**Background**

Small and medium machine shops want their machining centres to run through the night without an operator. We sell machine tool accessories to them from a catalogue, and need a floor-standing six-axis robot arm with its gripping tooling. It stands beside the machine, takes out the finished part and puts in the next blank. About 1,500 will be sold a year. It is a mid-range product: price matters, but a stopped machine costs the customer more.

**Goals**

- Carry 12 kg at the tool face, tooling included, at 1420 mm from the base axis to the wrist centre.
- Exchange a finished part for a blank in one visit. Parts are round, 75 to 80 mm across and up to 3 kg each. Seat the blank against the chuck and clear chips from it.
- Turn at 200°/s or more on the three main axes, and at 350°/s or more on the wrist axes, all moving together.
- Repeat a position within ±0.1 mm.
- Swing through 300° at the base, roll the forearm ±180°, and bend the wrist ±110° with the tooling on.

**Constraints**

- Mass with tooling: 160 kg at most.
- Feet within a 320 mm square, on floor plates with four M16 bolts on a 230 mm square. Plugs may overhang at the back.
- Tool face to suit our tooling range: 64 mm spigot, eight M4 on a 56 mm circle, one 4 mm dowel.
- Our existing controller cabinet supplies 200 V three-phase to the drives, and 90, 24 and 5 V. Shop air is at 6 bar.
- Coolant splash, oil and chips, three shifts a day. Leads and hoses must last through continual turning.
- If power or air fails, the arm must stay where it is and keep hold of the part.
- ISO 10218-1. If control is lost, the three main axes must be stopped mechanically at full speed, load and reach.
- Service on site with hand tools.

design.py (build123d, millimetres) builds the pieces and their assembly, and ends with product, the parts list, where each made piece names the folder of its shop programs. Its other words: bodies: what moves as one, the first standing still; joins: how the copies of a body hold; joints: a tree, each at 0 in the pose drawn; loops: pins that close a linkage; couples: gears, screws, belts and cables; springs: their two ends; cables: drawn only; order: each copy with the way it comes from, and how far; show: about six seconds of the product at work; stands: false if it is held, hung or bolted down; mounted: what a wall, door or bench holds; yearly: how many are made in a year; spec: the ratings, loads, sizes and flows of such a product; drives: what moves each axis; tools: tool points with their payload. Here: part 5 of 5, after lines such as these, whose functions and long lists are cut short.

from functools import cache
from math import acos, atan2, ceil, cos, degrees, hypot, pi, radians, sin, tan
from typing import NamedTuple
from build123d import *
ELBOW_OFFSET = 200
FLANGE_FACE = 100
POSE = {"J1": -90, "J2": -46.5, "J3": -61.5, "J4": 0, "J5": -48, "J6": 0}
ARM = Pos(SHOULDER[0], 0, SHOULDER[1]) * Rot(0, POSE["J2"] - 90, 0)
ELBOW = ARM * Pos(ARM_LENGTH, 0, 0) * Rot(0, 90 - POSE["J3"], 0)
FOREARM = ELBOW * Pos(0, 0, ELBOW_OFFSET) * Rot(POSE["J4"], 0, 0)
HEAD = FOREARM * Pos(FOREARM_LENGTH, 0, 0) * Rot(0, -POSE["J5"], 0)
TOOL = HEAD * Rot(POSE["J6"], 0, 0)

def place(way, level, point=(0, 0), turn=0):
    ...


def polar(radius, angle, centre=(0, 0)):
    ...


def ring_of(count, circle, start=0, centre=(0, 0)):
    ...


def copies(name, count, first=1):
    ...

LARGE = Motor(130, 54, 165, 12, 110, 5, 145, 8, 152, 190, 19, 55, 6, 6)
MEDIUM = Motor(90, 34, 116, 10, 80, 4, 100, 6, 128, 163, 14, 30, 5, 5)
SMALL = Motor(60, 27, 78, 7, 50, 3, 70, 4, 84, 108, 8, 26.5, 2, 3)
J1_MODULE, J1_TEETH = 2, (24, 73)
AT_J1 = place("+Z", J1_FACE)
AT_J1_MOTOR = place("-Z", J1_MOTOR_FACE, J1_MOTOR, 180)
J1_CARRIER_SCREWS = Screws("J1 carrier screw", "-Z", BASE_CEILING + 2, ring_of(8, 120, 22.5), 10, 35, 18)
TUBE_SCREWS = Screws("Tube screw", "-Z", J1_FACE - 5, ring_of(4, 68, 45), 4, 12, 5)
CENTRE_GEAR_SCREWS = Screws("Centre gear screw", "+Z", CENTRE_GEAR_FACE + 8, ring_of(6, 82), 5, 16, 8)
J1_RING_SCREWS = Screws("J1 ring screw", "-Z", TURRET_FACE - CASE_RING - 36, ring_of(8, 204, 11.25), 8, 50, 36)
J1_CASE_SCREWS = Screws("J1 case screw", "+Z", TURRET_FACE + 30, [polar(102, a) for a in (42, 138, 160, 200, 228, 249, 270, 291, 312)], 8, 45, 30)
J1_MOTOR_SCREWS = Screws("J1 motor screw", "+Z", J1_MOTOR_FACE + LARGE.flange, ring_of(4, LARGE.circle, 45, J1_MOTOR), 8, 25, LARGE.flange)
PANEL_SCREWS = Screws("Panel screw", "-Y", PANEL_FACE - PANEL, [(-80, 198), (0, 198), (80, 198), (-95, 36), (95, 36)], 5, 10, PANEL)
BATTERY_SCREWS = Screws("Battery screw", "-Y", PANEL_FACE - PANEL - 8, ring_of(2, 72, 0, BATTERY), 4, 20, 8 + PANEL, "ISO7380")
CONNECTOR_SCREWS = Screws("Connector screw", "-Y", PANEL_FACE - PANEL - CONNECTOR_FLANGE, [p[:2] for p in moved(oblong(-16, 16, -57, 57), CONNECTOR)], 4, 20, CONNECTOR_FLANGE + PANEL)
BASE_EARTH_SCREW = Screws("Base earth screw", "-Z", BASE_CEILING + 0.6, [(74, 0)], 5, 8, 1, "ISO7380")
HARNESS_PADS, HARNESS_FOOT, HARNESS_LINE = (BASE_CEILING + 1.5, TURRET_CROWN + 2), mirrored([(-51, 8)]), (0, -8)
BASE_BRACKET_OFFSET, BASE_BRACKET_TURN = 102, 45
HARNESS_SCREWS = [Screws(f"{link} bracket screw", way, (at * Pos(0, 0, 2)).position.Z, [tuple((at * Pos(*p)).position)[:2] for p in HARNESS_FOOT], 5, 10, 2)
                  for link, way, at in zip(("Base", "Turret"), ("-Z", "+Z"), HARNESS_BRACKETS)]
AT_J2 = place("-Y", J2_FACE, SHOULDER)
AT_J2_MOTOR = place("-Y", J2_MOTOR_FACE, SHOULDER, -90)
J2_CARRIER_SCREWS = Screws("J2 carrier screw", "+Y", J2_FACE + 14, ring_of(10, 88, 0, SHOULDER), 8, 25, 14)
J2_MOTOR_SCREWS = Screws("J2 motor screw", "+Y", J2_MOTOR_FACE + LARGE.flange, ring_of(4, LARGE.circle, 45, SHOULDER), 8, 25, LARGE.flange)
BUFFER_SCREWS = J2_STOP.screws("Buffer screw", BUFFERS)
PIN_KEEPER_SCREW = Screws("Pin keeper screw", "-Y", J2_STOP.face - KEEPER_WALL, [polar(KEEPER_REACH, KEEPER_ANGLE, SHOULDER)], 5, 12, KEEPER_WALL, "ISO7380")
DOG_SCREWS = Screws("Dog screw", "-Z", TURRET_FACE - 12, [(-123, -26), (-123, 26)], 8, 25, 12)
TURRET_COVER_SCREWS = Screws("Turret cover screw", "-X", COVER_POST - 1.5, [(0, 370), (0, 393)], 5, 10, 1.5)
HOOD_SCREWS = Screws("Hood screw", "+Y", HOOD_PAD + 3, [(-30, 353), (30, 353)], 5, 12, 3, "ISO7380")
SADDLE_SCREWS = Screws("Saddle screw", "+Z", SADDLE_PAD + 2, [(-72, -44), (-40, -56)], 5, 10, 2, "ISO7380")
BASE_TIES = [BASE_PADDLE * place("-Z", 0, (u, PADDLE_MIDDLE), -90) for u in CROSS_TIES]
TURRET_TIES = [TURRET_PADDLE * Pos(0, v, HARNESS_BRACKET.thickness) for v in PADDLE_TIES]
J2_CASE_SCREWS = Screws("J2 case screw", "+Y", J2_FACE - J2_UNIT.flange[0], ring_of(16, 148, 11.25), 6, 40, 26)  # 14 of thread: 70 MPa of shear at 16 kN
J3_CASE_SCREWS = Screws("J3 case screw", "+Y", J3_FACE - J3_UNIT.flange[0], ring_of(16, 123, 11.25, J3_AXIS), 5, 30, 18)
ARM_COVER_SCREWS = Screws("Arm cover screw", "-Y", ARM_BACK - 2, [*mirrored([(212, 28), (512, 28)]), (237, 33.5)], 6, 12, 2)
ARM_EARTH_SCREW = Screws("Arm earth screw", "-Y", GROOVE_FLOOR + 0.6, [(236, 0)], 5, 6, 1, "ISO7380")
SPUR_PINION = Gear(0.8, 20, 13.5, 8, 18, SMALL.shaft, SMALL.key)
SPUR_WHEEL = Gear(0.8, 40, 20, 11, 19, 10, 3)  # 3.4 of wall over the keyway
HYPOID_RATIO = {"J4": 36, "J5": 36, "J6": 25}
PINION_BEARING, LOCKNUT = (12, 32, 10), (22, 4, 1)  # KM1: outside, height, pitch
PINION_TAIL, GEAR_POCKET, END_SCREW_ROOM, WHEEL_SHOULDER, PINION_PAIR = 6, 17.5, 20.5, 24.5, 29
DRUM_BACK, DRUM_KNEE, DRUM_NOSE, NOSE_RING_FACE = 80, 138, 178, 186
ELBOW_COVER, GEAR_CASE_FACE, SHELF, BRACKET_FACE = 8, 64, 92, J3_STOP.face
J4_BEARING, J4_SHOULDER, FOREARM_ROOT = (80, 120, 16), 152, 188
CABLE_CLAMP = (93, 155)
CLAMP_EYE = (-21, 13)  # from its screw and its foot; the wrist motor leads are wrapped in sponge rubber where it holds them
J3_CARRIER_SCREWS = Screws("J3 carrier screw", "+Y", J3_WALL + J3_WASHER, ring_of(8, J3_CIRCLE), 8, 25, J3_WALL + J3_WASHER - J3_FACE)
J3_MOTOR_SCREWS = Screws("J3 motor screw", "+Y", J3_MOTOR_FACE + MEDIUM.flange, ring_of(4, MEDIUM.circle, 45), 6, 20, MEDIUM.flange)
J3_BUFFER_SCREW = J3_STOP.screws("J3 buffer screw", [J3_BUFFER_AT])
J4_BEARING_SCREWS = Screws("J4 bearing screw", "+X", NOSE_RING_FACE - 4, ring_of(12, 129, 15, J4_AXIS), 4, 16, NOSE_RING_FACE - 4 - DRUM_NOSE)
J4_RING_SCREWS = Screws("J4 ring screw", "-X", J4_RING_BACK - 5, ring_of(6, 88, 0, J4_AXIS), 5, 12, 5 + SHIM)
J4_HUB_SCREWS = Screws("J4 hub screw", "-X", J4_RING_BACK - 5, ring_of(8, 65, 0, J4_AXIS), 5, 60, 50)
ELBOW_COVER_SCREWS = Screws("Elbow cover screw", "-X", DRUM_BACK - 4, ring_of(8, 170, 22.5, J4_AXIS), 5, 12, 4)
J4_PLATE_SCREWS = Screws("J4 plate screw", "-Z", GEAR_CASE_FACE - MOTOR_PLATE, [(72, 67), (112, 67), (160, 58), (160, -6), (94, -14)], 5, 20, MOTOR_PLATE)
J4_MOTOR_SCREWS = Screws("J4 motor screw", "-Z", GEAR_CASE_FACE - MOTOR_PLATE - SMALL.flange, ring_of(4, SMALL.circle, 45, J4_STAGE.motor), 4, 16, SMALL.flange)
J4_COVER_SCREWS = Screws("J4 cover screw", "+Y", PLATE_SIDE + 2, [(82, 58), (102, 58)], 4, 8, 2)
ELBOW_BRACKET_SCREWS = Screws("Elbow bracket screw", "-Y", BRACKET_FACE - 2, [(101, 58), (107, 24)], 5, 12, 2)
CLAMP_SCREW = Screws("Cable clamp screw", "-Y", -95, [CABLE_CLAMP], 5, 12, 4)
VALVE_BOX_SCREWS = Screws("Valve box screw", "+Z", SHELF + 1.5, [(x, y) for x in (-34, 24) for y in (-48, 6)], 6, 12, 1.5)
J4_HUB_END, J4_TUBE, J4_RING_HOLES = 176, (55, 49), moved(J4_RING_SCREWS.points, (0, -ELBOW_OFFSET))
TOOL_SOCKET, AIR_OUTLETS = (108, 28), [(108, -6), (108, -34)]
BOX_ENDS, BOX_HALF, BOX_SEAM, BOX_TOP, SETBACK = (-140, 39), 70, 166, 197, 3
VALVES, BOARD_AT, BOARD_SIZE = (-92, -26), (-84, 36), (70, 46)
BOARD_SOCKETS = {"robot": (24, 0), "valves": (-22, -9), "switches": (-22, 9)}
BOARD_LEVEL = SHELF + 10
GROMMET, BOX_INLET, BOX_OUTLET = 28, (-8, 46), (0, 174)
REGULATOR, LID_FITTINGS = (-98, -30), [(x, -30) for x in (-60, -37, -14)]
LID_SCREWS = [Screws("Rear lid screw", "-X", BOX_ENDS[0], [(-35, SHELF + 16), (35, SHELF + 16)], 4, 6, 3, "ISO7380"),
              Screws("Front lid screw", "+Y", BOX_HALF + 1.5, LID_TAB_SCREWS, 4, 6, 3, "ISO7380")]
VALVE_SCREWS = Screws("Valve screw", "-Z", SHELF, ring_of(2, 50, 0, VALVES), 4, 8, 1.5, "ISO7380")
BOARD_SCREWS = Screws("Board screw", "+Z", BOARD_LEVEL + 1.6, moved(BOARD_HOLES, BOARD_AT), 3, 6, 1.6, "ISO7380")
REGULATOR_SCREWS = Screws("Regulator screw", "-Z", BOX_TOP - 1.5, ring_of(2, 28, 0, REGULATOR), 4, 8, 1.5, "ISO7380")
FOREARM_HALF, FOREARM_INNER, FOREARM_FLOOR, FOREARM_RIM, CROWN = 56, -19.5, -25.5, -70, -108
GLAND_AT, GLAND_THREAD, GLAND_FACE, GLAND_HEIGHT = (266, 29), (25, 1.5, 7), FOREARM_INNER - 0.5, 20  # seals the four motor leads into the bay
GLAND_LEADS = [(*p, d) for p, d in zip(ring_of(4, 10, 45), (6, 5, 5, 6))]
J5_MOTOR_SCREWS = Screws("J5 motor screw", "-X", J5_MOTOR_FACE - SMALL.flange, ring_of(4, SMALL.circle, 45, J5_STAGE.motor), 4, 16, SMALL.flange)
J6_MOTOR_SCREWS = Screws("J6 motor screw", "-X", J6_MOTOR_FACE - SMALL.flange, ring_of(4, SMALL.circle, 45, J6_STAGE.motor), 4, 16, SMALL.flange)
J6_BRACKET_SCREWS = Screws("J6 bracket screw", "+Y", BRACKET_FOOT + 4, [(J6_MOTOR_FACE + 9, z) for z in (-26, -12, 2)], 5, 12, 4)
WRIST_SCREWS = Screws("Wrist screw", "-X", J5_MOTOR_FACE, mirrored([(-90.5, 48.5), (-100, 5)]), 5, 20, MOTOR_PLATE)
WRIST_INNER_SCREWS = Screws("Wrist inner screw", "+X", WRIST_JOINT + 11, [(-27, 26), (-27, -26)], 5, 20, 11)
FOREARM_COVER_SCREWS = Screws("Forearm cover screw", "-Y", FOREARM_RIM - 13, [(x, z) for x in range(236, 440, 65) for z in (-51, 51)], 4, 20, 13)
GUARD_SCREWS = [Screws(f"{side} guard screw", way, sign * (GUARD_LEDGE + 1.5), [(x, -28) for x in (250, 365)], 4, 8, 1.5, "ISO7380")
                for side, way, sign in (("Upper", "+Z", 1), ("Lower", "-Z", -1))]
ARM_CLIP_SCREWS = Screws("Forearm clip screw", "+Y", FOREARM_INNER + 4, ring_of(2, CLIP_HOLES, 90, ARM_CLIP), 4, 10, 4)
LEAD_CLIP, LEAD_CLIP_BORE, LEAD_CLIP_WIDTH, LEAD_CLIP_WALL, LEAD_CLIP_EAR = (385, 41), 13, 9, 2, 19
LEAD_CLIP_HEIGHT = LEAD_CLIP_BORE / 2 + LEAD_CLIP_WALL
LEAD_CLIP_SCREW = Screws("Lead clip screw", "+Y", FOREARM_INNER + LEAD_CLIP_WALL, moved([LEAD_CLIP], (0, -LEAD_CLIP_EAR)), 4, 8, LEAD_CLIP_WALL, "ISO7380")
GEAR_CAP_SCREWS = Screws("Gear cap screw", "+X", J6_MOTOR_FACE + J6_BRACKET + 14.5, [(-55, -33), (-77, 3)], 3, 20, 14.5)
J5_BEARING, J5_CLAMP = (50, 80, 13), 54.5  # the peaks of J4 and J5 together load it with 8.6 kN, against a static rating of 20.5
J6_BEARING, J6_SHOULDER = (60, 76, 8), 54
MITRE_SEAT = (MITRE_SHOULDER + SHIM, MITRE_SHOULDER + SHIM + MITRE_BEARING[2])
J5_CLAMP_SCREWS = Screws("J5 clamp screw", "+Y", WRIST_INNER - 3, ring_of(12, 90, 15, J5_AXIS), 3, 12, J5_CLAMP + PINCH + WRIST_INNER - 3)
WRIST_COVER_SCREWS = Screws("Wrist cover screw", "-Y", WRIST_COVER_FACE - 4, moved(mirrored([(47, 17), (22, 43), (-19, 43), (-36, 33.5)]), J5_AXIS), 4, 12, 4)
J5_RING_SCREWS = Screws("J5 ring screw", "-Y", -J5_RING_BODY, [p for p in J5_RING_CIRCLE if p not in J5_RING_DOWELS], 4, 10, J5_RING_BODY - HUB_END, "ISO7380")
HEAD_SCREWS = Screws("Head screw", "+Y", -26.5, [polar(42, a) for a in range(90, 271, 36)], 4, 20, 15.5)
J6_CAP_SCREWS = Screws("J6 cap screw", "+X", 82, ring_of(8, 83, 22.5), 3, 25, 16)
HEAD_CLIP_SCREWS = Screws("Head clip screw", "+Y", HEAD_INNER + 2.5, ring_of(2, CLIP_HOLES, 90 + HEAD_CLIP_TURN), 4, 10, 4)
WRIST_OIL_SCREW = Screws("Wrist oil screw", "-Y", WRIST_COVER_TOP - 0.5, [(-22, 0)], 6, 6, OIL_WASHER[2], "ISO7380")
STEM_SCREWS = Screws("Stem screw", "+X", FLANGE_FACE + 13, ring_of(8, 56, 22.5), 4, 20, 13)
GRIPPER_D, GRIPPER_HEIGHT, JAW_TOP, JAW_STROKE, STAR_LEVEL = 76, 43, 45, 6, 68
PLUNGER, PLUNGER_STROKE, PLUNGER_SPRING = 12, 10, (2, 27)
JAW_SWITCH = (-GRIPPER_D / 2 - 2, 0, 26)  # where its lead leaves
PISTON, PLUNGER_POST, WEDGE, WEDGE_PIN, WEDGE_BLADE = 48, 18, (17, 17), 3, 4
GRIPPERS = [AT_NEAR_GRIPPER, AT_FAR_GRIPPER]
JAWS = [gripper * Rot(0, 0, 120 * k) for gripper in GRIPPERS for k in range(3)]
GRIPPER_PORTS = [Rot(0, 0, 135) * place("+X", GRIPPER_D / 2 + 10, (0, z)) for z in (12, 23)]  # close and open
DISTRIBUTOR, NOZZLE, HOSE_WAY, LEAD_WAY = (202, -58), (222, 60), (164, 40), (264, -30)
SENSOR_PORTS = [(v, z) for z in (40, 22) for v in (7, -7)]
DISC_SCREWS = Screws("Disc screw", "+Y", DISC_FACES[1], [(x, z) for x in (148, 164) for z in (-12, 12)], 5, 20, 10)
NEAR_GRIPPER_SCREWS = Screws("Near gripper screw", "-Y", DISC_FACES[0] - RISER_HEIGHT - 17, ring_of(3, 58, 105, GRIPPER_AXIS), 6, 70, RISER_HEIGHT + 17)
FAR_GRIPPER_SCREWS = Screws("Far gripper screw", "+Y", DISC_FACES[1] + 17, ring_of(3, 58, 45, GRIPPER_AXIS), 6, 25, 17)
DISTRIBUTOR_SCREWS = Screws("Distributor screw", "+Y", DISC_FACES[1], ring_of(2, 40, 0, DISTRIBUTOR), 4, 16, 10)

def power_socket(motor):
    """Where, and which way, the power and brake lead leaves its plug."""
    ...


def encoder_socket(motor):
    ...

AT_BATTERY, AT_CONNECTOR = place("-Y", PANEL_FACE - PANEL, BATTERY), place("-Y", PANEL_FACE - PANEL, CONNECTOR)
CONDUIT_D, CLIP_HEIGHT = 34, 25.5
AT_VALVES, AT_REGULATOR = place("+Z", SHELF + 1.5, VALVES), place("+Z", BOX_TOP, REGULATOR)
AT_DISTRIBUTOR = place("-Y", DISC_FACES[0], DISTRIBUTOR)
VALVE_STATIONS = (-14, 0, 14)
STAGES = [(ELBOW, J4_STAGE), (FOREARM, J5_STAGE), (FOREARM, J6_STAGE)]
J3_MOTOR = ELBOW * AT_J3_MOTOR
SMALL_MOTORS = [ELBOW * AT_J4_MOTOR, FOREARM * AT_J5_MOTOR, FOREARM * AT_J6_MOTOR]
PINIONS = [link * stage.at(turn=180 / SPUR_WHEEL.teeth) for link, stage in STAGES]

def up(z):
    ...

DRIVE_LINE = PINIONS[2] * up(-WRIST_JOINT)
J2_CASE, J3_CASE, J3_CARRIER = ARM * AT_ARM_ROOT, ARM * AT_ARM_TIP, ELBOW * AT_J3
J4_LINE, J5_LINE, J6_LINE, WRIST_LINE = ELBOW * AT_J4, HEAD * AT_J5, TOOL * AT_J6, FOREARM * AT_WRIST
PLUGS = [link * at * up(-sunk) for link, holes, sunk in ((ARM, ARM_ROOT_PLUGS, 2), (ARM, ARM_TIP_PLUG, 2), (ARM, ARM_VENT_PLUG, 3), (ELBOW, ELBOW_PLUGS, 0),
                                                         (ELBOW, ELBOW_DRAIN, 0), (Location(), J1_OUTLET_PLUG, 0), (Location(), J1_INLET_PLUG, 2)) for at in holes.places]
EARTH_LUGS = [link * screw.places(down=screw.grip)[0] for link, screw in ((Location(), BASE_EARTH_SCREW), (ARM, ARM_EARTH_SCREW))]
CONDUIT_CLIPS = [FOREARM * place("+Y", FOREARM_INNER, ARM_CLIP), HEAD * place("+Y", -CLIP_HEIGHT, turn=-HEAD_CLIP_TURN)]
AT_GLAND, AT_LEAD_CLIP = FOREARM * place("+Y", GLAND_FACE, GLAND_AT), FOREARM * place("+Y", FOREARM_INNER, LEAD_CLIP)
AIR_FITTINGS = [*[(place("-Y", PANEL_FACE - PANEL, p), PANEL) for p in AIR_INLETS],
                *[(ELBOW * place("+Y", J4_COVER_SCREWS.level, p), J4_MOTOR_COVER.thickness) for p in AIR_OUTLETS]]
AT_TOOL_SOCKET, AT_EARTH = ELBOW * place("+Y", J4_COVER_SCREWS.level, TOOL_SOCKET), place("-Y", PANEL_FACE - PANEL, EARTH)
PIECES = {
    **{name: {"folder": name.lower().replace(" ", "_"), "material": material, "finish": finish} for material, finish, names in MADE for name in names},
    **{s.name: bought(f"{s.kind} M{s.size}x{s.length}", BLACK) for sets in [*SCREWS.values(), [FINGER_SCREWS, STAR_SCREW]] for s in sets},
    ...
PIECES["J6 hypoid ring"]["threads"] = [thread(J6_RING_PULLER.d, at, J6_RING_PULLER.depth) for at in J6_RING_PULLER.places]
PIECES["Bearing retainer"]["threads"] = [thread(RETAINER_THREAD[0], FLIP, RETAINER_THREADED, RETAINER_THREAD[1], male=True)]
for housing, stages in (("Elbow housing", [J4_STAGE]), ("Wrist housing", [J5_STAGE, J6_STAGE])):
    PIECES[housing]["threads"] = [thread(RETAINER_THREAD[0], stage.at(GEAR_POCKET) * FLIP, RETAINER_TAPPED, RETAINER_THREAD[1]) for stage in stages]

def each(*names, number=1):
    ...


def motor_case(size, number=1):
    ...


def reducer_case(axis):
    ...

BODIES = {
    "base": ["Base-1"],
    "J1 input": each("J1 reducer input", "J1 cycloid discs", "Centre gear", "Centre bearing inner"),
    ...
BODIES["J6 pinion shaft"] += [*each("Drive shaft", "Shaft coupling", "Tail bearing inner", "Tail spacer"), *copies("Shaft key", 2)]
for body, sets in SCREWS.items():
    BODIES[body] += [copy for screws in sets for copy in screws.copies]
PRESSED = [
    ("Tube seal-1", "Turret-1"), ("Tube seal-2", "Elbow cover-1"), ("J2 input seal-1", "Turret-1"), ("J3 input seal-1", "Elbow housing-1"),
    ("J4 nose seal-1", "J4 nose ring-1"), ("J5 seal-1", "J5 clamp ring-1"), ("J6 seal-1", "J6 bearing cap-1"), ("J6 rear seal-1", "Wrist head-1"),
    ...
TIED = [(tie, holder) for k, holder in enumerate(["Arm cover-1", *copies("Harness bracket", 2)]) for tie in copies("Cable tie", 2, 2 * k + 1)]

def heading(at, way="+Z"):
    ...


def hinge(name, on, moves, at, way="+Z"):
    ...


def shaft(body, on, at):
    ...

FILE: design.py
JOINTS = [
    hinge("J1", "base", "turret", AT_J1 * up(40)),
    hinge("J2", "turret", "lower arm", AT_J2 * up(30), "-Z"),
    hinge("J3", "lower arm", "elbow", J3_CARRIER * up(30)),
    hinge("J4", "elbow", "forearm", J4_LINE * up(160)),
    hinge("J5", "forearm", "wrist head", J5_LINE * up(J5_CLAMP + J5_BEARING[2] / 2)),
    hinge("J6", "wrist head", "flange", J6_LINE * up(J6_SHOULDER + J6_BEARING[2] / 2)),
    shaft("J1 input", "turret", AT_J1 * up(50)),
    shaft("J1 rotor", "turret", AT_J1_MOTOR),
    shaft("J2 rotor", "turret", AT_J2_MOTOR),
    shaft("J3 rotor", "elbow", J3_MOTOR),
    *[shaft(f"{axis} rotor", on, at) for axis, on, at in zip(HYPOID_RATIO, ("elbow", "forearm", "forearm"), SMALL_MOTORS)],
    *[shaft(f"{axis} pinion shaft", on, at * up(PINION_PAIR + PINION_BEARING[2])) for axis, on, at in zip(HYPOID_RATIO, ("elbow", "forearm", "forearm"), PINIONS)],
    shaft("J6 cross shaft", "wrist head", J5_LINE * up(sum(MITRE_SEAT) / 2)),
    *[{"name": f"jaw {k}", "type": "slide", "on": "flange", "moves": f"jaw {k}", "at": list((TOOL * at * Pos(25, 0, 36)).position),
       "axis": heading(TOOL * at, "+X"), "range": [-JAW_STROKE / 2, JAW_STROKE / 2]} for k, at in enumerate(JAWS, 1)],
    *[{"name": f"{name} {k}", "type": "slide", "on": "flange", "moves": f"{name} {k}", "at": list((TOOL * at * up(level)).position), "axis": heading(TOOL * at), "range": limits}
      for name, level, limits in (("piston", 7, [-JAW_STROKE / 2, JAW_STROKE / 2]), ("star", GRIPPER_HEIGHT, [-PLUNGER_STROKE, 0])) for k, at in enumerate(GRIPPERS, 1)],
]
SPRINGS = [{"copy": f"Plunger spring-{k}", "from": ["flange", list((TOOL * at * up(PLUNGER_SPRING[0])).position)],
            "to": [f"star {k}", list((TOOL * at * up(PLUNGER_SPRING[1])).position)]} for k, at in enumerate(GRIPPERS, 1)]
LOOPS = [{"type": "slot", "between": [f"piston {k // 3 + 1}", f"jaw {k + 1}"], "at": list((TOOL * at * place("+Y", WEDGE_BLADE / 2, WEDGE)).position),
          "axis": heading(TOOL * at, "+Y"), "along": heading(TOOL * at * Rot(0, 45, 0), "+X")} for k, at in enumerate(JAWS)]


def couple(follows, drive, ratio, follower, driver, **more):
    return {"follows": follows, "drive": drive, "ratio": ratio, "between": [follower, driver], **more}


# The cases of J2 and J3 turn against their carriers, which changes each catalogue ratio by one.
COUPLES = [
    couple("J1 input", "J1", -32.54, "J1 reducer input-1", "J1 reducer carrier-1", unit=True),
    couple("J1 rotor", "J1 input", J1_TEETH[1] / J1_TEETH[0], "J1 pinion-1", "Centre gear-1"),
    couple("J2 rotor", "J2", -90, "J2 cycloid discs-1", "J2 reducer case-1", unit=True),
    couple("J3 rotor", "J3", 125, "J3 reducer input-1", "J3 reducer carrier-1", unit=True),
    couple("J6 cross shaft", "J6", -1, "Mitre pinion-1", "Mitre wheel-1"),
    *[couple(f"{axis} pinion shaft", drive, HYPOID_RATIO[axis], f"{axis} hypoid pinion-1", f"{axis} hypoid ring-1", unit=True)
      for axis, drive in zip(HYPOID_RATIO, ("J4", "J5", "J6 cross shaft"))],
    *[couple(f"{axis} rotor", f"{axis} pinion shaft", -SPUR_WHEEL.teeth / SPUR_PINION.teeth, f"Spur pinion-{k}", f"Spur wheel-{k}") for k, axis in enumerate(HYPOID_RATIO, 1)],
]


def servo(joint, size, number, rated, peak, speed):
    return {"joint": joint, "by": each(f"{size} motor stator", f"{size} motor rotor", number=number), "rated": rated, "peak": peak, "speed": speed, "brake": True}


# J1 to J3 are rated by their reducers; at 80% their motors give 630, 576 and 400 N m. The wrist is rated by 0.65 and 2.5 N m
# at the motor, through gears of 70% efficiency; the amplifier holds J6 to 60 N m. A gripper's piston gives 900 N at 6 bar.
DRIVES = [
    servo("J1", "Large", 1, 490, 1225, 230), servo("J2", "Large", 2, 567, 1029, 225), servo("J3", "Medium", 1, 245, 612, 230),
    servo("J4", "Small", 1, 32, 120, 430), servo("J5", "Small", 2, 32, 120, 430), {**servo("J6", "Small", 3, 22, 60, 630), "with": "J5"},
    *[{"joint": f"piston {k}", "by": each("Gripper body", "Gripper piston", number=k), "rated": 900, "peak": 900, "speed": 200} for k in (1, 2)],
]

# ---------------------------------------------------------------- order of assembly


def put(what, at=None, way="+Z", travel=60):
    step = {"put": [what] if isinstance(what, str) else what}
    return {**step, "from": heading(at, way), "travel": travel} if at else step


def steer(what, at, *moves):
    """Puts something in by several straight moves, given from its place outward."""
    return {**put(what), "path": [list((at * Pos(move)).position - at.position) for move in moves]}


def drive(screws, link=Location()):
    return put(screws.copies, link, screws.way, screws.length + 5)


def group(name, *steps):
    return {"group": name, "steps": list(steps)}

def bearing(name, number=1):
    return each(f"{name} bearing inner", f"{name} bearing outer", number=number)


def whole_motor(size, number=1):
    return [*motor_case(size, number), f"{size} motor rotor-{number}"]


def stacked(at, *names, way="+Z"):
    return [put(name, at, way) for name in names]


def small_motor(k):
    return group(f"J{k + 3} motor", put(whole_motor("Small", k)), *stacked(SMALL_MOTORS[k - 1], *each("Spur pinion", "End washer", "End screw", number=k)))


def pinion_steps(k):
    (_, stage), at = STAGES[k - 1], PINIONS[k - 1]
    return [
        *[put(name, at, "-Z", 120) for name in each("Needle bush", "Pinion seal", number=k)],
        group(f"{stage.name} pinion set", put(f"{stage.name} hypoid pinion-1"),
              *stacked(at, f"Pinion shim-{k}", bearing("Pinion", 2 * k), bearing("Pinion", 2 * k - 1), f"Locknut-{k}", way="-Z"), put(f"Pinion key-{k}", at, "+X", 10)),
        put(f"@{stage.name} pinion set", at, "-Z", 150), put(f"Bearing retainer-{k}", at, "-Z"),
        *stacked(at, *([f"Spur wheel-{k}", *each("End washer", "End screw", number=k + 3)] if k < 3 else each("Shaft coupling", "Coupling seal")), way="-Z"),
    ]


def fitting_steps(first, count):
    at = AIR_FITTINGS[first - 1][0]
    return [put(copies("Air fitting", count, first), at), put(copies("Fitting nut", count, first), at, "-Z", 15)]


def gripper_steps(k):
    at = TOOL * GRIPPERS[k - 1]
    return [
        put([*each("Gripper body", "Gripper piston", "Plunger spring", "Plunger", number=k), *copies("Base jaw", 3, 3 * k - 2)], at), drive((NEAR_GRIPPER_SCREWS, FAR_GRIPPER_SCREWS)[k - 1], TOOL),
        *stacked(at, copies("Finger", 3, 3 * k - 2), copies("Finger screw", 6, 6 * k - 5)),
    ]


WORLD = Location()
ORDER = [
    group("J1 reducer", put([*each("J1 reducer carrier", "J1 reducer input", "J1 cycloid discs"), *reducer_case("J1")]),
          put("J1 case ring-1", WORLD), drive(J1_RING_SCREWS), put("J1 O-ring-1", WORLD),
          group("tube", put("Cable tube-1"), put("Tube O-ring-1", WORLD, travel=140)), put("@tube", WORLD, "-Z", 150),
          drive(TUBE_SCREWS), put("Centre gear-1", WORLD), drive(CENTRE_GEAR_SCREWS), put(bearing("Centre"), WORLD)),
    group("foot", put("Base-1"), put("Stop pin-1", WORLD, travel=70), put("Lubricant plug-9", WORLD, "+X"), put("J1 grease O-ring-1", WORLD),
          put("Earth lug-1", WORLD, "-Z"), drive(BASE_EARTH_SCREW), put("@J1 reducer", WORLD), drive(J1_CARRIER_SCREWS),
          put("Harness bracket-1", WORLD, "-Z"), drive(HARNESS_SCREWS[0])),
    put("@foot"),
    group("turret casting", put("Turret-1"), put("J2 input seal-1", WORLD, "+Y"), put("Stop dog-1", WORLD, "-Z"), drive(DOG_SCREWS),
          put("J1 motor O-ring-1", WORLD), put("J2 face O-ring-1", WORLD, "-Y"), put("Lubricant plug-8", WORLD, "+Y"), put(copies("J2 stop pin", 2), WORLD, "-Y"),
          put("Pin keeper-1", WORLD, "-Y"), drive(PIN_KEEPER_SCREW)),
    put("@turret casting", WORLD, travel=120), put(J1_CASE_SCREWS.copies[:-1], WORLD, travel=50),
    steer(J1_CASE_SCREWS.copies[-1], WORLD, (0, 0, 61), (40, -45, 0)), put("Tube seal-1", WORLD),
    put(copies("Shoulder buffer", 2), WORLD, "-Y"), drive(BUFFER_SCREWS), put("Sleeve saddle-1", WORLD), drive(SADDLE_SCREWS),
    put("Harness bracket-2", WORLD), drive(HARNESS_SCREWS[1]),
    group("J1 motor", put(whole_motor("Large")), *stacked(AT_J1_MOTOR, *each("J1 pinion", "J1 pinion washer", "J1 pinion screw"))),
    put("@J1 motor", WORLD, travel=100), drive(J1_MOTOR_SCREWS),

    *[group(f"{axis} reducer", put([*each(f"{axis} reducer carrier", f"{axis} cycloid discs"), *reducer_case(axis)]), put(f"{axis} O-ring-1", ARM, "-Y")) for axis in ("J2", "J3")],
    group("arm", put("Lower arm-1"), put("@J2 reducer", ARM, "+Y"), drive(J2_CASE_SCREWS, ARM), put("@J3 reducer", ARM, "+Y"), drive(J3_CASE_SCREWS, ARM),
          put([*copies("Lubricant plug", 3), "Earth lug-2"], ARM, "-Y"), drive(ARM_EARTH_SCREW, ARM), put("Lubricant plug-4", PLUGS[3])),
    put("@arm", WORLD, "-Y"), drive(J2_CARRIER_SCREWS),
    group("J2 motor", put(whole_motor("Large", 2)), *stacked(AT_J2_MOTOR, *each("J2 reducer input", "J2 input screw"))),
    put("@J2 motor", WORLD, "+Y", 160), drive(J2_MOTOR_SCREWS),

    group("J5 hub set", put("J5 hub-1"), put(copies("J5 ring dowel", 2), J5_LINE), *stacked(J5_LINE, bearing("Mitre"), "Circlip-1", "Mitre shim-1", "Mitre pinion-1", way="-Z"),
          put("J6 shim-1", J5_LINE), steer("Mitre key-1", J5_LINE, (4.2, 0, 0), (0, 0, 40))),
    group("J6 spindle", put("Tool flange-1"), *stacked(J6_LINE, bearing("J6"), "Mitre wheel shim-1", "Mitre wheel-1", way="-Z"),
          put("Mitre set screw-1", J6_LINE, "+X", 15), put("Mitre set screw-2", J6_LINE, "-X", 15)),
    group("clamp ring", put("J5 clamp ring-1"), put("J5 seal-1", J5_LINE)),
    group("gear cover", put("Wrist cover-1"), put("Wrist cover O-ring-1", J5_LINE, "-Z"), put(["Sight glass-1", "Sealing washer-1", "Blanking screw-3"], J5_LINE),
          drive(WRIST_OIL_SCREW, FOREARM)),
    group("wrist", put("Wrist housing-1"), put(copies("Cover dowel", 2), J5_LINE), *stacked(J5_LINE, bearing("J5"), "J5 clamp O-ring-1", "@clamp ring", way="-Z"),
          drive(J5_CLAMP_SCREWS, FOREARM), put("@J5 hub set", J5_LINE, "-Z"), *stacked(J5_LINE, "J5 shim-1", "J5 hypoid ring-1"), drive(J5_RING_SCREWS, HEAD),
          *pinion_steps(2), *pinion_steps(3), *stacked(J5_LINE, *each("J6 hypoid ring", "J6 ring washer", "J6 ring screw"), bearing("Cover"), "@gear cover"),
          drive(WRIST_COVER_SCREWS, FOREARM), put(copies("Dowel", 2, 3), FOREARM, "-X")),
    *[small_motor(k) for k in (1, 2, 3)],
    group("J6 shaft", put("Drive shaft-1"), put(copies("Shaft key", 2), DRIVE_LINE, "+X", 10), *stacked(FOREARM, "Spur wheel-3", "Tail spacer-1", way="-X")),
    group("J6 drive", put("J6 bracket-1"), *stacked(FOREARM, bearing("Tail"), "@J6 shaft", way="+X"),
          *stacked(FOREARM, "End washer-6", "End screw-6", "@J6 motor", way="-X"), drive(J6_MOTOR_SCREWS, FOREARM),
          group("gear cap", put("J6 gear cap-1"), put("Gear cap seal-1", FOREARM, "+X")), put("@gear cap", FOREARM, "+X", 160), drive(GEAR_CAP_SCREWS, FOREARM)),
    group("forearm set", put("Forearm-1"), put("@wrist", FOREARM, "+X"), drive(WRIST_SCREWS, FOREARM), drive(WRIST_INNER_SCREWS, FOREARM),
          steer("@J5 motor", FOREARM, (-35, 0, 0), (0, -100, 0)), put(J5_MOTOR_SCREWS.copies, FOREARM, "-X", 310), put("Root plug-1", FOREARM, "-X"),
          steer("@J6 drive", FOREARM, (-18, 0, 0), (0, -100, 0)), drive(J6_BRACKET_SCREWS, FOREARM),
          group("head", put("Wrist head-1"), put(["Dowel-5", "J5 hub O-ring-1"], HEAD, "-Y"), put("J6 rear seal-1", J6_LINE)),
          put("@head", HEAD, "+Y"), drive(HEAD_SCREWS, HEAD), group("cap", put("J6 bearing cap-1"), put("J6 cap O-ring-1", J6_LINE, "-Z")),
          *stacked(J6_LINE, "@J6 spindle", "@cap", "J6 seal-1"), drive(J6_CAP_SCREWS, HEAD)),

    group("J4 hub set", put("J4 hub-1"), put("J4 bore O-ring-1", ELBOW, "+X"), *[put(name, ELBOW, "-X", 90) for name in each("J4 shim", "J4 hypoid ring")], drive(J4_RING_SCREWS, ELBOW)),
    group("nose", put("J4 nose ring-1"), put("J4 nose O-ring-1", ELBOW, "-X"), put("J4 nose seal-1", ELBOW, "+X")),
    group("drum cover", put("Elbow cover-1"), put("Tube seal-2", ELBOW, "-X"), put("J4 O-ring-1", ELBOW, "+X")),
    group("upper arm", put("Elbow housing-1"), put("J3 input seal-1", ELBOW, "+Y"), put(each("J3 face O-ring", "J3 stop pin", "J3 dowel"), ELBOW, "-Y"),
          *stacked(ELBOW, bearing("J4"), "@nose", way="+X"), drive(J4_BEARING_SCREWS, ELBOW),
          put("@J4 hub set", ELBOW, "-X", 260), *stacked(ELBOW, "J4 collar-1", "@forearm set", way="+X"), drive(J4_HUB_SCREWS, ELBOW),
          *pinion_steps(1), *stacked(ELBOW, copies("Dowel", 2), "J4 motor plate-1", way="-Z"), drive(J4_PLATE_SCREWS, ELBOW),
          put("@J4 motor", ELBOW, "-Z"), drive(J4_MOTOR_SCREWS, ELBOW), put("@drum cover", ELBOW, "-X"), drive(ELBOW_COVER_SCREWS, ELBOW),
          put([*copies("Lubricant plug", 2, 5), "Sight glass-2"], ELBOW, "+Y"), put("Lubricant plug-7", ELBOW, "+X", 20),
          put(each("Elbow bracket", "Cable clamp"), ELBOW, "-Y"), drive(ELBOW_BRACKET_SCREWS, ELBOW), drive(CLAMP_SCREW, ELBOW),
          put("Elbow buffer-1", ELBOW, "-Y"), drive(J3_BUFFER_SCREW, ELBOW)),
    put("@upper arm", WORLD, "+Y"), put("J3 washer ring-1", WORLD, "+Y"), drive(J3_CARRIER_SCREWS, ELBOW),
    group("J3 motor", put(whole_motor("Medium")), *stacked(J3_MOTOR, *each("J3 reducer input", "J3 input screw"))),
    put("@J3 motor", WORLD, "+Y", 160), drive(J3_MOTOR_SCREWS, ELBOW),

    # The harness is threaded, plugged and tied to the turret, and the chambers are filled, before the panel and the covers go on.
    # Its loop gives the slack to wire the panel. It is then tied in the base, through the open sole.
    {**put(copies("Cable tie", 2, 5)), "in_place": "tied"},
    group("panel", put("Connector panel-1"), put(copies("Connector nut", 4), WORLD, "+Y", 10),
          put(each("Main connector", "Earth stud"), WORLD, "-Y"), drive(CONNECTOR_SCREWS), *fitting_steps(1, 2),
          put(each("Earth nut", "Battery holder"), WORLD, "+Y"), *stacked(AT_BATTERY, copies("Cell", 4), "Battery lid-1"), drive(BATTERY_SCREWS)),
    put("@panel", WORLD, "-Y"), drive(PANEL_SCREWS), {**put(copies("Cable tie", 2, 3)), "in_place": "tied"},
    put("Motor hood-1", WORLD, travel=230), drive(HOOD_SCREWS), put("Turret cover-1", WORLD, travel=150), drive(TURRET_COVER_SCREWS),
    put("Arm cover-1", ARM, "-Y"), drive(ARM_COVER_SCREWS, ARM), {**put(copies("Cable tie", 2)), "in_place": "tied"},
    put(each("Cable gland", "Lead clip"), FOREARM, "+Y", 30), drive(LEAD_CLIP_SCREW, FOREARM), *stacked(FOREARM, "End gasket-1", "Rim gasket-1", way="-Y"),
    steer("Forearm cover-1", FOREARM, (-3, 0, 0), (0, -60, 0)), drive(FOREARM_COVER_SCREWS, FOREARM), put(copies("Blanking screw", 2), FOREARM, "-Y"),
    put(copies("Conduit clip", 2), FOREARM, "+Y"), drive(ARM_CLIP_SCREWS, FOREARM), drive(HEAD_CLIP_SCREWS, HEAD),
    put("Conduit guard-1", FOREARM, "+Y"), *[drive(screws, FOREARM) for screws in GUARD_SCREWS],
    group("outlet cover", put("J4 motor cover-1"), put("Slot grommet-1", ELBOW, "+X"),
          put("Tool socket-1", ELBOW, "+Y"), put("Socket nut-1", ELBOW, "-Y", 15), *fitting_steps(3, 2)),
    put("@outlet cover", ELBOW, "+Y", 130), drive(J4_COVER_SCREWS, ELBOW),
    group("tray", put("Valve box-1"), put(copies("Clinch nut", 2), ELBOW, "+X", 10), put(copies("Clinch nut", 2, 3), ELBOW, "-Y", 10),
          put([*copies("Standoff", 4), "Grommet-1"], ELBOW, "-Z"), put(each("Valve terminal", "Terminal board"), ELBOW, travel=90), drive(VALVE_SCREWS, ELBOW), drive(BOARD_SCREWS, ELBOW)),
    put("@tray", ELBOW), drive(VALVE_BOX_SCREWS, ELBOW),
    group("lid", put("Valve box lid-1"), put("Grommet-2", ELBOW, "+X"), put("Pressure regulator-1", ELBOW), drive(REGULATOR_SCREWS, ELBOW),
          put(copies("Hose fitting", 3), ELBOW), put(copies("Hose fitting nut", 3), ELBOW, "-Z", 15)),
    put("@lid", ELBOW, travel=120), *[drive(screws, ELBOW) for screws in LID_SCREWS],

    *stacked(J6_LINE, "Dowel-6", "Tool stem-1"), drive(STEM_SCREWS, TOOL), put(copies("Disc dowel", 2), TOOL, "+Y"),
    group("grippers", put("Gripper disc-1"), put(each("Gripper riser", "Sensor distributor", "Blow nozzle"), TOOL, "-Y"), drive(DISTRIBUTOR_SCREWS, TOOL),
          *gripper_steps(1), *gripper_steps(2)),
    steer("@grippers", TOOL, (0, 5, 0), (60, 0, 0)), drive(DISC_SCREWS, TOOL),
    *[step for k, at in enumerate(GRIPPERS, 1) for step in stacked(TOOL * at, *each("Pressure star", "Star screw", number=k))],
]

# ---------------------------------------------------------------- harness

FREE = None  # a point in a slack loop: it shapes the loop, and no link carries it


def on(body, link, *points, by=(0, 0, 0)):
    return [(body, (link * Pos(p) * Pos(by)).position, None) for p in points]


def end(body, link, point, way):
    """A cable's end, or a place where it is gripped; way is the one in which it leaves its plug, fitting or grip."""
    return [(body, (link * Pos(point)).position, Vector(heading(link, way)))]


def directions(points):
    ways = [(b[1] - a[1]).normalized() for a, b in zip(points, points[1:])]
    return [points[0][2] or ways[0], *[p[2] or (a + b).normalized() for p, a, b in zip(points[1:], ways, ways[1:])], -(points[-1][2] or -ways[-1])]


def cable(kind, *runs):
    points = [point for run in runs for point in run]
    return {"d": kind[0], "finish": kind[1], "through": [[body, list(p), list(way)] for (body, p, _), way in zip(points, directions(points)) if body is not FREE]}


def strand(run, across, deep):
    """One cable's line in a bundle: across lies in the plane of the arm."""
    sides = [(side := way.cross(Vector(0, 1, 0)).normalized(), side.cross(way)) for way in directions(run)]
    return [(body, p + u * across + v * deep, None) for (body, p, _), (u, v) in zip(run, sides)]


def bent(body, link, radius, *corners):
    """A run of straights from the first corner to the last, with a bend at each of the others."""
    points = [(link * Pos(corner)).position for corner in corners]
    ways = [(b - a).normalized() for a, b in zip(points, points[1:])]
    run = [(body, points[0], ways[0])]
    for p, a, b in zip(points[1:], ways, ways[1:]):
        half = acos(a.dot(b)) / 2
        reach, rise = radius * tan(half), radius / cos(half) - radius
        run += [(body, p - a * reach, a), (body, p + (b - a).normalized() * rise, (a + b).normalized()), (body, p + b * reach, b)]
    return [*run, (body, points[-1], ways[-1])]


def laid(run, finish):
    """One cable's line in a bundle that follows a bent run without twist, from the point where that cable finishes."""
    offset, after, line = finish - run[-1][1], run[-1][2], []
    for body, p, way in reversed(run):
        offset, after = offset - (after + way) * (offset.dot(way) / (1 + after.dot(way))), way
        line.insert(0, (body, p + offset, way))
    return line


# Every lead that passes J1 or J4 is PUR robot cable rated for torsion of 360 degrees a metre each way, with a wrapped screen if it has one; air lines are PU.
# Between their holds they lie loose and greased, with no tie or tape, and they are fastened untwisted with the joint at mid-range
SLEEVE, CONDUIT = (40, "#8f8a8c fabric"), (CONDUIT_D, "black plastic")
HEAVY_POWER, POWER, SIGNAL, SENSOR, SWITCH_LEAD = [(d, "black rubber") for d in (8, 6, 5, 4, 2.5)]
AIR_LINE, TOOL_HOSE, EARTH_WIRE = (6, "#1f6f80 plastic"), (4, "#77797c plastic"), (4, "#7fa52a plastic")

# The loop in the base lifts as the harness twists. Its frame lies on the axis at the base ties' height, with x toward them.
# Its sizes: bend radius, x at the ties and at the far turn, height, and the x and y at which the leads from the panel gather
J1_LOOP_BEND, J1_LOOP_SIDES, J1_LOOP_HEIGHT, J1_GATHER = 44, (60, 20), 94, (45, -50)
AT_J1_LOOP = place("+Z", BASE_TIES[0].position.Z + 2, turn=BASE_BRACKET_TURN)
J1_LOOP = bent("base", AT_J1_LOOP, J1_LOOP_BEND, (*J1_GATHER, 0), (J1_LOOP_SIDES[0], -32, 0), (J1_LOOP_SIDES[0], 84, 0),
               (J1_LOOP_SIDES[1], J1_LOOP_HEIGHT, -J1_LOOP_HEIGHT), (0, 0, -J1_LOOP_HEIGHT), (0, 0, -J1_LOOP_BEND))
J1_TIED = [point for tie in TURRET_TIES for point in end("turret", WORLD, (*HARNESS_LINE, tie.position.Z), "+Z")]
SHOULDER_LOOP = [*on("turret", WORLD, (-56, -56, 372), (-53, -135, 348), (-30, -185, 322), (8, -205, 302), (53, -212, 304)), *on(FREE, WORLD, (97, -212, 332)),
                 *on(FREE, ARM, (-27, -208, 72)), *on("lower arm", ARM, (8, -200, 36), (59, -190, 12), (126, -182, 0))]
SLEEVE_SEAM = (113, -152, 107)  # the wrist motor leads leave the elbow's sleeve here
# The loop stays outside the arm's outer face wherever the arm passes it in J3's range.
ELBOW_LOOP = [*on("lower arm", ARM, (570, -197, 0), (602, -218, 24), (634, -233, 24)), *on(FREE, ARM, (654, -240, -4)),
              *on("elbow", ELBOW, (-19, -238, 59), (24, -226, 88), (69, -204, 104), SLEEVE_SEAM, (156, -98, 98))]
HARNESS = [J1_TIED[-1], *on("turret", WORLD, (0, -8, 438), (-9, -10, 460), (-31, -15, 469), (-53, -21, 460), (-61, -25, 435), (-53, -34, 400)), *SHOULDER_LOOP,
           *on("lower arm", ARM, *[(x, -184, 0) for x in (200, 240, 480, 520)]), *ELBOW_LOOP]
# 680 of conduit lies between the two clips. At a bend radius of 60, J5 takes 535 of it at 140 degrees up, and 440 at 140 down.
WRIST_LOOP = [*on("forearm", FOREARM, (250, 6, -8), (284, 6, -8), (310, 6, -8), (362, 6, -12), (431, 6, -43), (470, 13, -81), (509, 32, -133), (555, 55, -141), (595, 76, -109)),
              *on("wrist head", HEAD, (24, 113, -35), (-44, 101, -19), (-60, 42, -24)),
              *end("wrist head", CONDUIT_CLIPS[1], (-7, 0, CLIP_HEIGHT), "+X"), *on("wrist head", CONDUIT_CLIPS[1], (7, 0, CLIP_HEIGHT))]
TOOL_RUN = [*on("elbow", ELBOW, (84, 10, 192)), *on("forearm", FOREARM, (200, 8, -8)), *WRIST_LOOP, *on("wrist head", HEAD, (32, 0, 7)),
            *on("flange", TOOL, (90, 0, 0), (124, 0, 0), (134, 0, 0))]
# The wrist motor leads: their bend radius, the x of their bow behind the drum and of their turn under the guard, and the y and z of each straight
J4_LOOP_BEND, J4_LOOP_BACK, J4_LOOP_END = 26, 50, 462
IN_CLAMP, IN_CLIP = (CLAMP_SCREW.level + CLAMP_SCREW.grip - CLAMP_EYE[1], CABLE_CLAMP[1] + CLAMP_EYE[0]), (FOREARM_INNER + LEAD_CLIP_HEIGHT, LEAD_CLIP[1])
IN_HUB, UNDER_GUARD, OVER_GLAND = (-2, 8), (34, 10), GLAND_FACE + GLAND_HEIGHT + 42
BUNCHED_LEADS = ring_of(4, 8, 45)  # they lie together as far as the gland, and press into the clip's lining
J4_LOOP = [*bent("elbow", ELBOW, J4_LOOP_BEND, SLEEVE_SEAM, (160, *IN_CLAMP), (J4_LOOP_BACK, *IN_CLAMP), *[(x, IN_HUB[0], ELBOW_OFFSET + IN_HUB[1]) for x in (J4_LOOP_BACK, DRUM_BACK)]),
           *bent("forearm", FOREARM, J4_LOOP_BEND, (J4_HUB_END, *IN_HUB), (FOREARM_ROOT, *IN_HUB), *[(x, *UNDER_GUARD) for x in (GLAND_AT[0], J4_LOOP_END)],
                 *[(x, *IN_CLIP) for x in (J4_LOOP_END, LEAD_CLIP[0] - 12)], *[(GLAND_AT[0], y, GLAND_AT[1]) for y in (OVER_GLAND, GLAND_FACE)])]


def pin(column, row):
    return end("base", AT_CONNECTOR, (column, row, -20), "-Z")


def through_j1(across, deep):
    """Round the base's loop, and up the tube to the turret's ties."""
    tied = [(body, p + Vector(-across, deep), way) for body, p, way in J1_TIED]
    foot = (Rot(0, 0, -POSE["J1"]) * Pos(tied[0][1])).position
    return [*laid(J1_LOOP, Vector(foot.X, foot.Y, J1_LOOP[-1][1].Z)), *tied]


def harness(across, deep, count=None):
    return [*through_j1(across, deep), *strand(HARNESS, across, deep)[1:count]]


def to_wrist(across, deep, hole):
    """Out of the elbow sleeve's seam, through the clamp and the J4 bore, round the loop under the guard, and through clip and gland into the forearm."""
    grip = AT_GLAND * Pos(*GLAND_LEADS[hole][:2])
    return [*harness(across, deep, -2), *laid(J4_LOOP, (AT_GLAND * Pos(*BUNCHED_LEADS[hole])).position)[:-2],
            *[point for level in (GLAND_HEIGHT, -GLAND_THREAD[2]) for point in end("forearm", grip, (0, 0, level), "-Z")]]


def to_j2(lift):
    """Between the hood and the tower."""
    return on("turret", WORLD, (70, 28, 446), (82, 44, 414), (88, 72, 386), by=(0, 0, lift))


def to_outlet(point, reach):
    x, z = point
    return on("elbow", ELBOW, (reach, -50, 70), (reach - 10, 5, z + 22), (160, 44, z + 2), (132, 51, z)) + end("elbow", ELBOW, (x, J4_COVER_SCREWS.level - 10, z), "-Y")


def to_valve_box(point, height, y):
    x, z = point
    return end("elbow", ELBOW, (x, J4_COVER_SCREWS.level + height, z), "+Y") + on("elbow", ELBOW, (x - 30, 142, z + 12), (36, 116, 56 + z / 5), (y - 4, 72, 62), (BOX_INLET[0] + y, BOX_INLET[1], SHELF))


def tool_line(slot):
    return strand(TOOL_RUN, *polar(4.3, 60 * slot))


def from_lid(k):
    x, y = LID_FITTINGS[k]
    return end("elbow", ELBOW, (x, y, BOX_TOP + 22), "+Z") + on("elbow", ELBOW, (x + 8, y + 18, 233), (x + 26, 22 - 6 * k, 210), (46, 16 - 5 * k, 203))


def from_valve(k):
    """Straight out through the front grommet."""
    return end("elbow", ELBOW * AT_VALVES, (14, VALVE_STATIONS[k], 50), "+Z") + on("elbow", ELBOW, (-58, VALVES[1] + 14 * k - 9, 165), (-10, 6 * k - 10, 166), (36, 5 * k - 6, BOX_OUTLET[1]))


def to_gripper(k, port, *points):
    return on("flange", TOOL, *points) + end("flange", TOOL * GRIPPERS[k] * GRIPPER_PORTS[port], (0, 0, 0), "+Z")


def jaw_switch(k, *points):
    port = end("flange", TOOL * AT_DISTRIBUTOR, (50, *SENSOR_PORTS[2 * k]), "+X")
    return port + on("flange", TOOL, *points) + end("flange", TOOL * GRIPPERS[k], JAW_SWITCH, "+Z")


def socket(use):
    return end("elbow", ELBOW * place("+Z", BOARD_LEVEL, BOARD_AT), (*BOARD_SOCKETS[use], 8), "+Z")


# Further cable ties hold the sleeves to the saddle and the elbow bracket; they aren't drawn
CABLES = [
    cable(SLEEVE, SHOULDER_LOOP), cable(SLEEVE, ELBOW_LOOP), cable(CONDUIT, WRIST_LOOP),
    cable(HEAVY_POWER, pin(-8, 38), through_j1(8, 13), on("turret", WORLD, (-14, 6, 454), (-36, 11, 472), (-58, 26, 476)), end("turret", AT_J1_MOTOR, *power_socket(LARGE))),
    cable(SIGNAL, pin(-8, 26), through_j1(2, 19), on("turret", WORLD, (-8, 12, 458), (-30, 15, 479), (-52, 26, 484), (-96, 66, 528)), end("turret", AT_J1_MOTOR, *encoder_socket(LARGE))),
    cable(HEAVY_POWER, pin(8, 38), through_j1(-11, 12), on("turret", WORLD, (20, 6, 449), (44, 11, 456)), to_j2(-4), on("turret", WORLD, (96, 104, 358)), end("turret", AT_J2_MOTOR, *power_socket(LARGE))),
    cable(SIGNAL, pin(8, 26), through_j1(-4, 18), on("turret", WORLD, (14, 13, 450), (44, 18, 460)), to_j2(5), on("turret", WORLD, (100, 140, 372), (130, 166, 352)), end("turret", AT_J2_MOTOR, *encoder_socket(LARGE))),
    cable(POWER, pin(-8, 14), harness(-13, 3), on("elbow", ELBOW, (188, -60, 70), (170, -30, 40), (112, -28, 10), (70, -27, -46), (36, 10, -86)), end("elbow", J3_MOTOR, *power_socket(MEDIUM))),

    cable(SIGNAL, pin(8, 14), harness(-14, -3), on("elbow", ELBOW, (192, -62, 66), (172, -30, 34), (114, -29, 3), (72, -28, -54), (34, 16, -94), (8, 80, -88)), end("elbow", J3_MOTOR, *encoder_socket(MEDIUM))),
    cable(POWER, pin(-8, 4), harness(-6.5, 3), on("elbow", ELBOW, (192, -54, 68), (168, -23, 38), (124, -22, 0), (106, -44, -52), (95, -24, -73)), end("elbow", SMALL_MOTORS[0], *power_socket(SMALL))),
    cable(SIGNAL, pin(8, 4), harness(-8.5, -3), on("elbow", ELBOW, (196, -56, 63), (170, -22, 31), (132, -21, -6), (120, -38, -50), (109, -21, -70)), end("elbow", SMALL_MOTORS[0], *encoder_socket(SMALL))),
    cable(POWER, pin(-8, -6), to_wrist(13, 3, 3), on("forearm", FOREARM, (292, -48, 37), (330, -49, 40)), end("forearm", SMALL_MOTORS[1], *power_socket(SMALL))),
    cable(SIGNAL, pin(8, -6), to_wrist(14, -3, 2), on("forearm", FOREARM, (288, -59, 37), (330, -63, 40)), end("forearm", SMALL_MOTORS[1], *encoder_socket(SMALL))),
    cable(POWER, pin(-8, -16), to_wrist(6.5, 3, 0), on("forearm", FOREARM, (252, -62, 25), (218, -67, 14), (209, -67, -18)), end("forearm", SMALL_MOTORS[2], *power_socket(SMALL))),
    cable(SIGNAL, pin(8, -16), to_wrist(8.5, -3, 1), on("forearm", FOREARM, (246, -50, 25), (218, -53, 14), (209, -53, -18)), end("forearm", SMALL_MOTORS[2], *encoder_socket(SMALL))),
    cable(SIGNAL, pin(0, -26), harness(-3, -3), to_outlet(TOOL_SOCKET, 190)),
    cable(SENSOR, pin(-8, -38), on("base", WORLD, (42, -44, 82), (-26, -36, 78)), end("base", AT_BATTERY, (0, 0, -44), "-Z")),
    cable(EARTH_WIRE, pin(8, -38), on("base", WORLD, (50, -52, 66)), end("base", AT_EARTH, (0, 0, -10), "-Z")),
    cable(EARTH_WIRE, end("base", AT_EARTH, (0, 0, -10), "-Z"), on("base", WORLD, (22, -56, 72), (34, -8, 164)), end("base", EARTH_LUGS[0], (-16, 0, 4.2), "-X")),
    cable(EARTH_WIRE, end("base", AT_EARTH, (0, 0, -10), "-Z"), on("base", WORLD, (40, -58, 74)), harness(0, 8, -13), end("lower arm", EARTH_LUGS[1], (-16, 0, 4.2), "-X")),
    *[cable(AIR_LINE, end("base", at, (0, 0, -10), "-Z"), harness(*slot), to_outlet(outlet, 200))
      for (at, _), slot, outlet in zip(AIR_FITTINGS, ((2.7, -3), (0, 3)), AIR_OUTLETS)],
    cable(SIGNAL, to_valve_box(TOOL_SOCKET, 30, 6), on("elbow", ELBOW, (-32, 46, 136)), socket("robot")),
    cable(SIGNAL, socket("valves"), end("elbow", ELBOW * AT_VALVES, (-14, 20, 42), "+Y")),
    cable(AIR_LINE, to_valve_box(AIR_OUTLETS[0], 24, 0), on("elbow", ELBOW, (-30, 24, 140), (-78, -18, 166)), end("elbow", ELBOW * AT_REGULATOR, (3, 0, 0), "-Z")),
    cable(AIR_LINE, end("elbow", ELBOW * AT_REGULATOR, (-3.5, 0, 0), "-Z"), end("elbow", ELBOW * AT_VALVES, (-12, 0, 50), "+Z")),
    cable(AIR_LINE, to_valve_box(AIR_OUTLETS[1], 24, -6), on("elbow", ELBOW, (-14, 20, 122), (-30, -6, 112)), end("elbow", ELBOW * AT_VALVES, (35, 14, 10), "+X")),
    *[cable(TOOL_HOSE, end("elbow", ELBOW * AT_VALVES, (28, y, 50), "+Z"), end("elbow", ELBOW, (*fitting, BOX_TOP - 10), "-Z")) for y, fitting in zip(VALVE_STATIONS, LID_FITTINGS)],
    cable(TOOL_HOSE, from_lid(0), tool_line(5), to_gripper(0, 0, (146, -16, -3), (149, -30, -1))),
    cable(TOOL_HOSE, from_valve(0), tool_line(4), to_gripper(0, 1, (145, -18, 2), (147, -40, 3))),
    cable(TOOL_HOSE, from_lid(1), tool_line(3), to_gripper(1, 0, (151, -20, 3), (156, -30, 20), (160, -16, 37), (161, 4, 38), (160, 22, 37), (147, 34, 22), (139, 35, -10), (152, 34, -28))),
    cable(TOOL_HOSE, from_valve(1), tool_line(2), to_gripper(1, 1, (156, -18, 3), (161, -31, 19), (165, -16, 36), (166, 4, 37), (165, 24, 37), (150, 42, 24), (139, 45, -10), (152, 45, -28))),
    cable(TOOL_HOSE, from_lid(2), tool_line(1), on("flange", TOOL, (160, -16, 1), (167, -35, 18), (166, -18, 42), (165, 4, 43), (167, 26, 44), (196, 50, 56)),
          end("flange", TOOL, (NOZZLE[0], 20, NOZZLE[1]), "+Y")),
    cable(SENSOR, socket("switches"), on("elbow", ELBOW, (-60, 40, 164), (36, 5, BOX_OUTLET[1])), tool_line(0),
          on("flange", TOOL, (153, -17, -3), (155, -32, -14), (140, -28, -44)), end("flange", TOOL * AT_DISTRIBUTOR, (-44, 0, 36), "-X")),
    cable(SWITCH_LEAD, jaw_switch(0, (262, -44, -51), (246, -56, -50), (216, -66, -52), (194, -78, -38))),
    cable(SWITCH_LEAD, jaw_switch(1, (264, -5, -38), (LEAD_WAY[0], 17, LEAD_WAY[1]), (252, 36, -42), (214, 44, -50), (178, 54, -36), (170, 60, -6))),
]

SHOW = [
    {"move": {"J1": 40, "J2": 62, "J3": 42, "J5": 8, "piston 1": 3}, "seconds": 1.5},
    {"move": {"piston 1": -3, "star 1": -8}, "seconds": 0.4},
    {"move": {"J1": 180, "J2": 30, "J3": 45, "J4": 90, "J5": 20}, "seconds": 1.8},
    {"move": {"J2": 70, "J3": 75, "J4": 0, "J5": 48, "piston 2": 3}, "seconds": 1},
    {"move": {"J6": 180, "piston 2": -3, "star 2": -8}, "seconds": 0.8},
    {"move": dict.fromkeys([*POSE, "piston 1", "piston 2", "star 1", "star 2"], 0), "seconds": 1.8},
]

product = {
    "name": "Six-axis machine tending robot arm, 12 kg",
    "yearly": 1500,
    "pieces": PIECES,
    "bodies": BODIES,
    "joins": [*[[*pair, "press"] for pair in PRESSED], *[[*pair, "tie"] for pair in TIED]],
    "joints": JOINTS,
    "couples": COUPLES,
    "loops": LOOPS,
    "springs": SPRINGS,
    "drives": DRIVES,
    "tools": [{"on": "Tool flange-1", "at": list((J6_LINE * up(FLANGE_FACE)).position), "payload_kg": 12}],
    # Every rail comes from the controller cabinet through the main connector. The cabinet's two-channel stop chain
    # (stop buttons, enabling switch, cell door) opens the servo contactors and drops the brake supply.
    # 200 V three-phase, one amplifier channel and one power lead a motor:
    #   J1 and J2 11 A (40 A peak), J3 5 A (20 A peak), J4 to J6 3 A (12 A peak).
    # 90 V brakes, 0.3 A each, from the brake output: two cores in each motor's power lead.
    # 5 V encoders, 0.3 A each, serial to the servo card: one screened lead a motor.
    # 6 V encoder back-up from the four cells, through the battery lead to the connector's signal insert.
    # 24 V tool supply, 1 A: tool cable, tool socket, terminal board; from there the three valves, and through the conduit the distributor,
    #   with a three-core M8 lead to each gripper's jaw switch.
    # Earth: from the connector's frame to the earth stud, and on to lugs on the base and the lower arm; the other links
    #   through their motors' frames, by one core in each power lead.
    # Air, 6 bar: panel, supply line, elbow outlet, regulator, valves, and through the conduit two hoses to each gripper and one to
    #   the blow nozzle. The second line leads the exhaust back to the panel. Without current or air the grippers close.
    "cables": CABLES,
    "order": ORDER,
    "show": SHOW,
    "stands": False,
    "mounted": ["Base-1"],
    "spec": {"volts": 200, "grams": 137000},
}
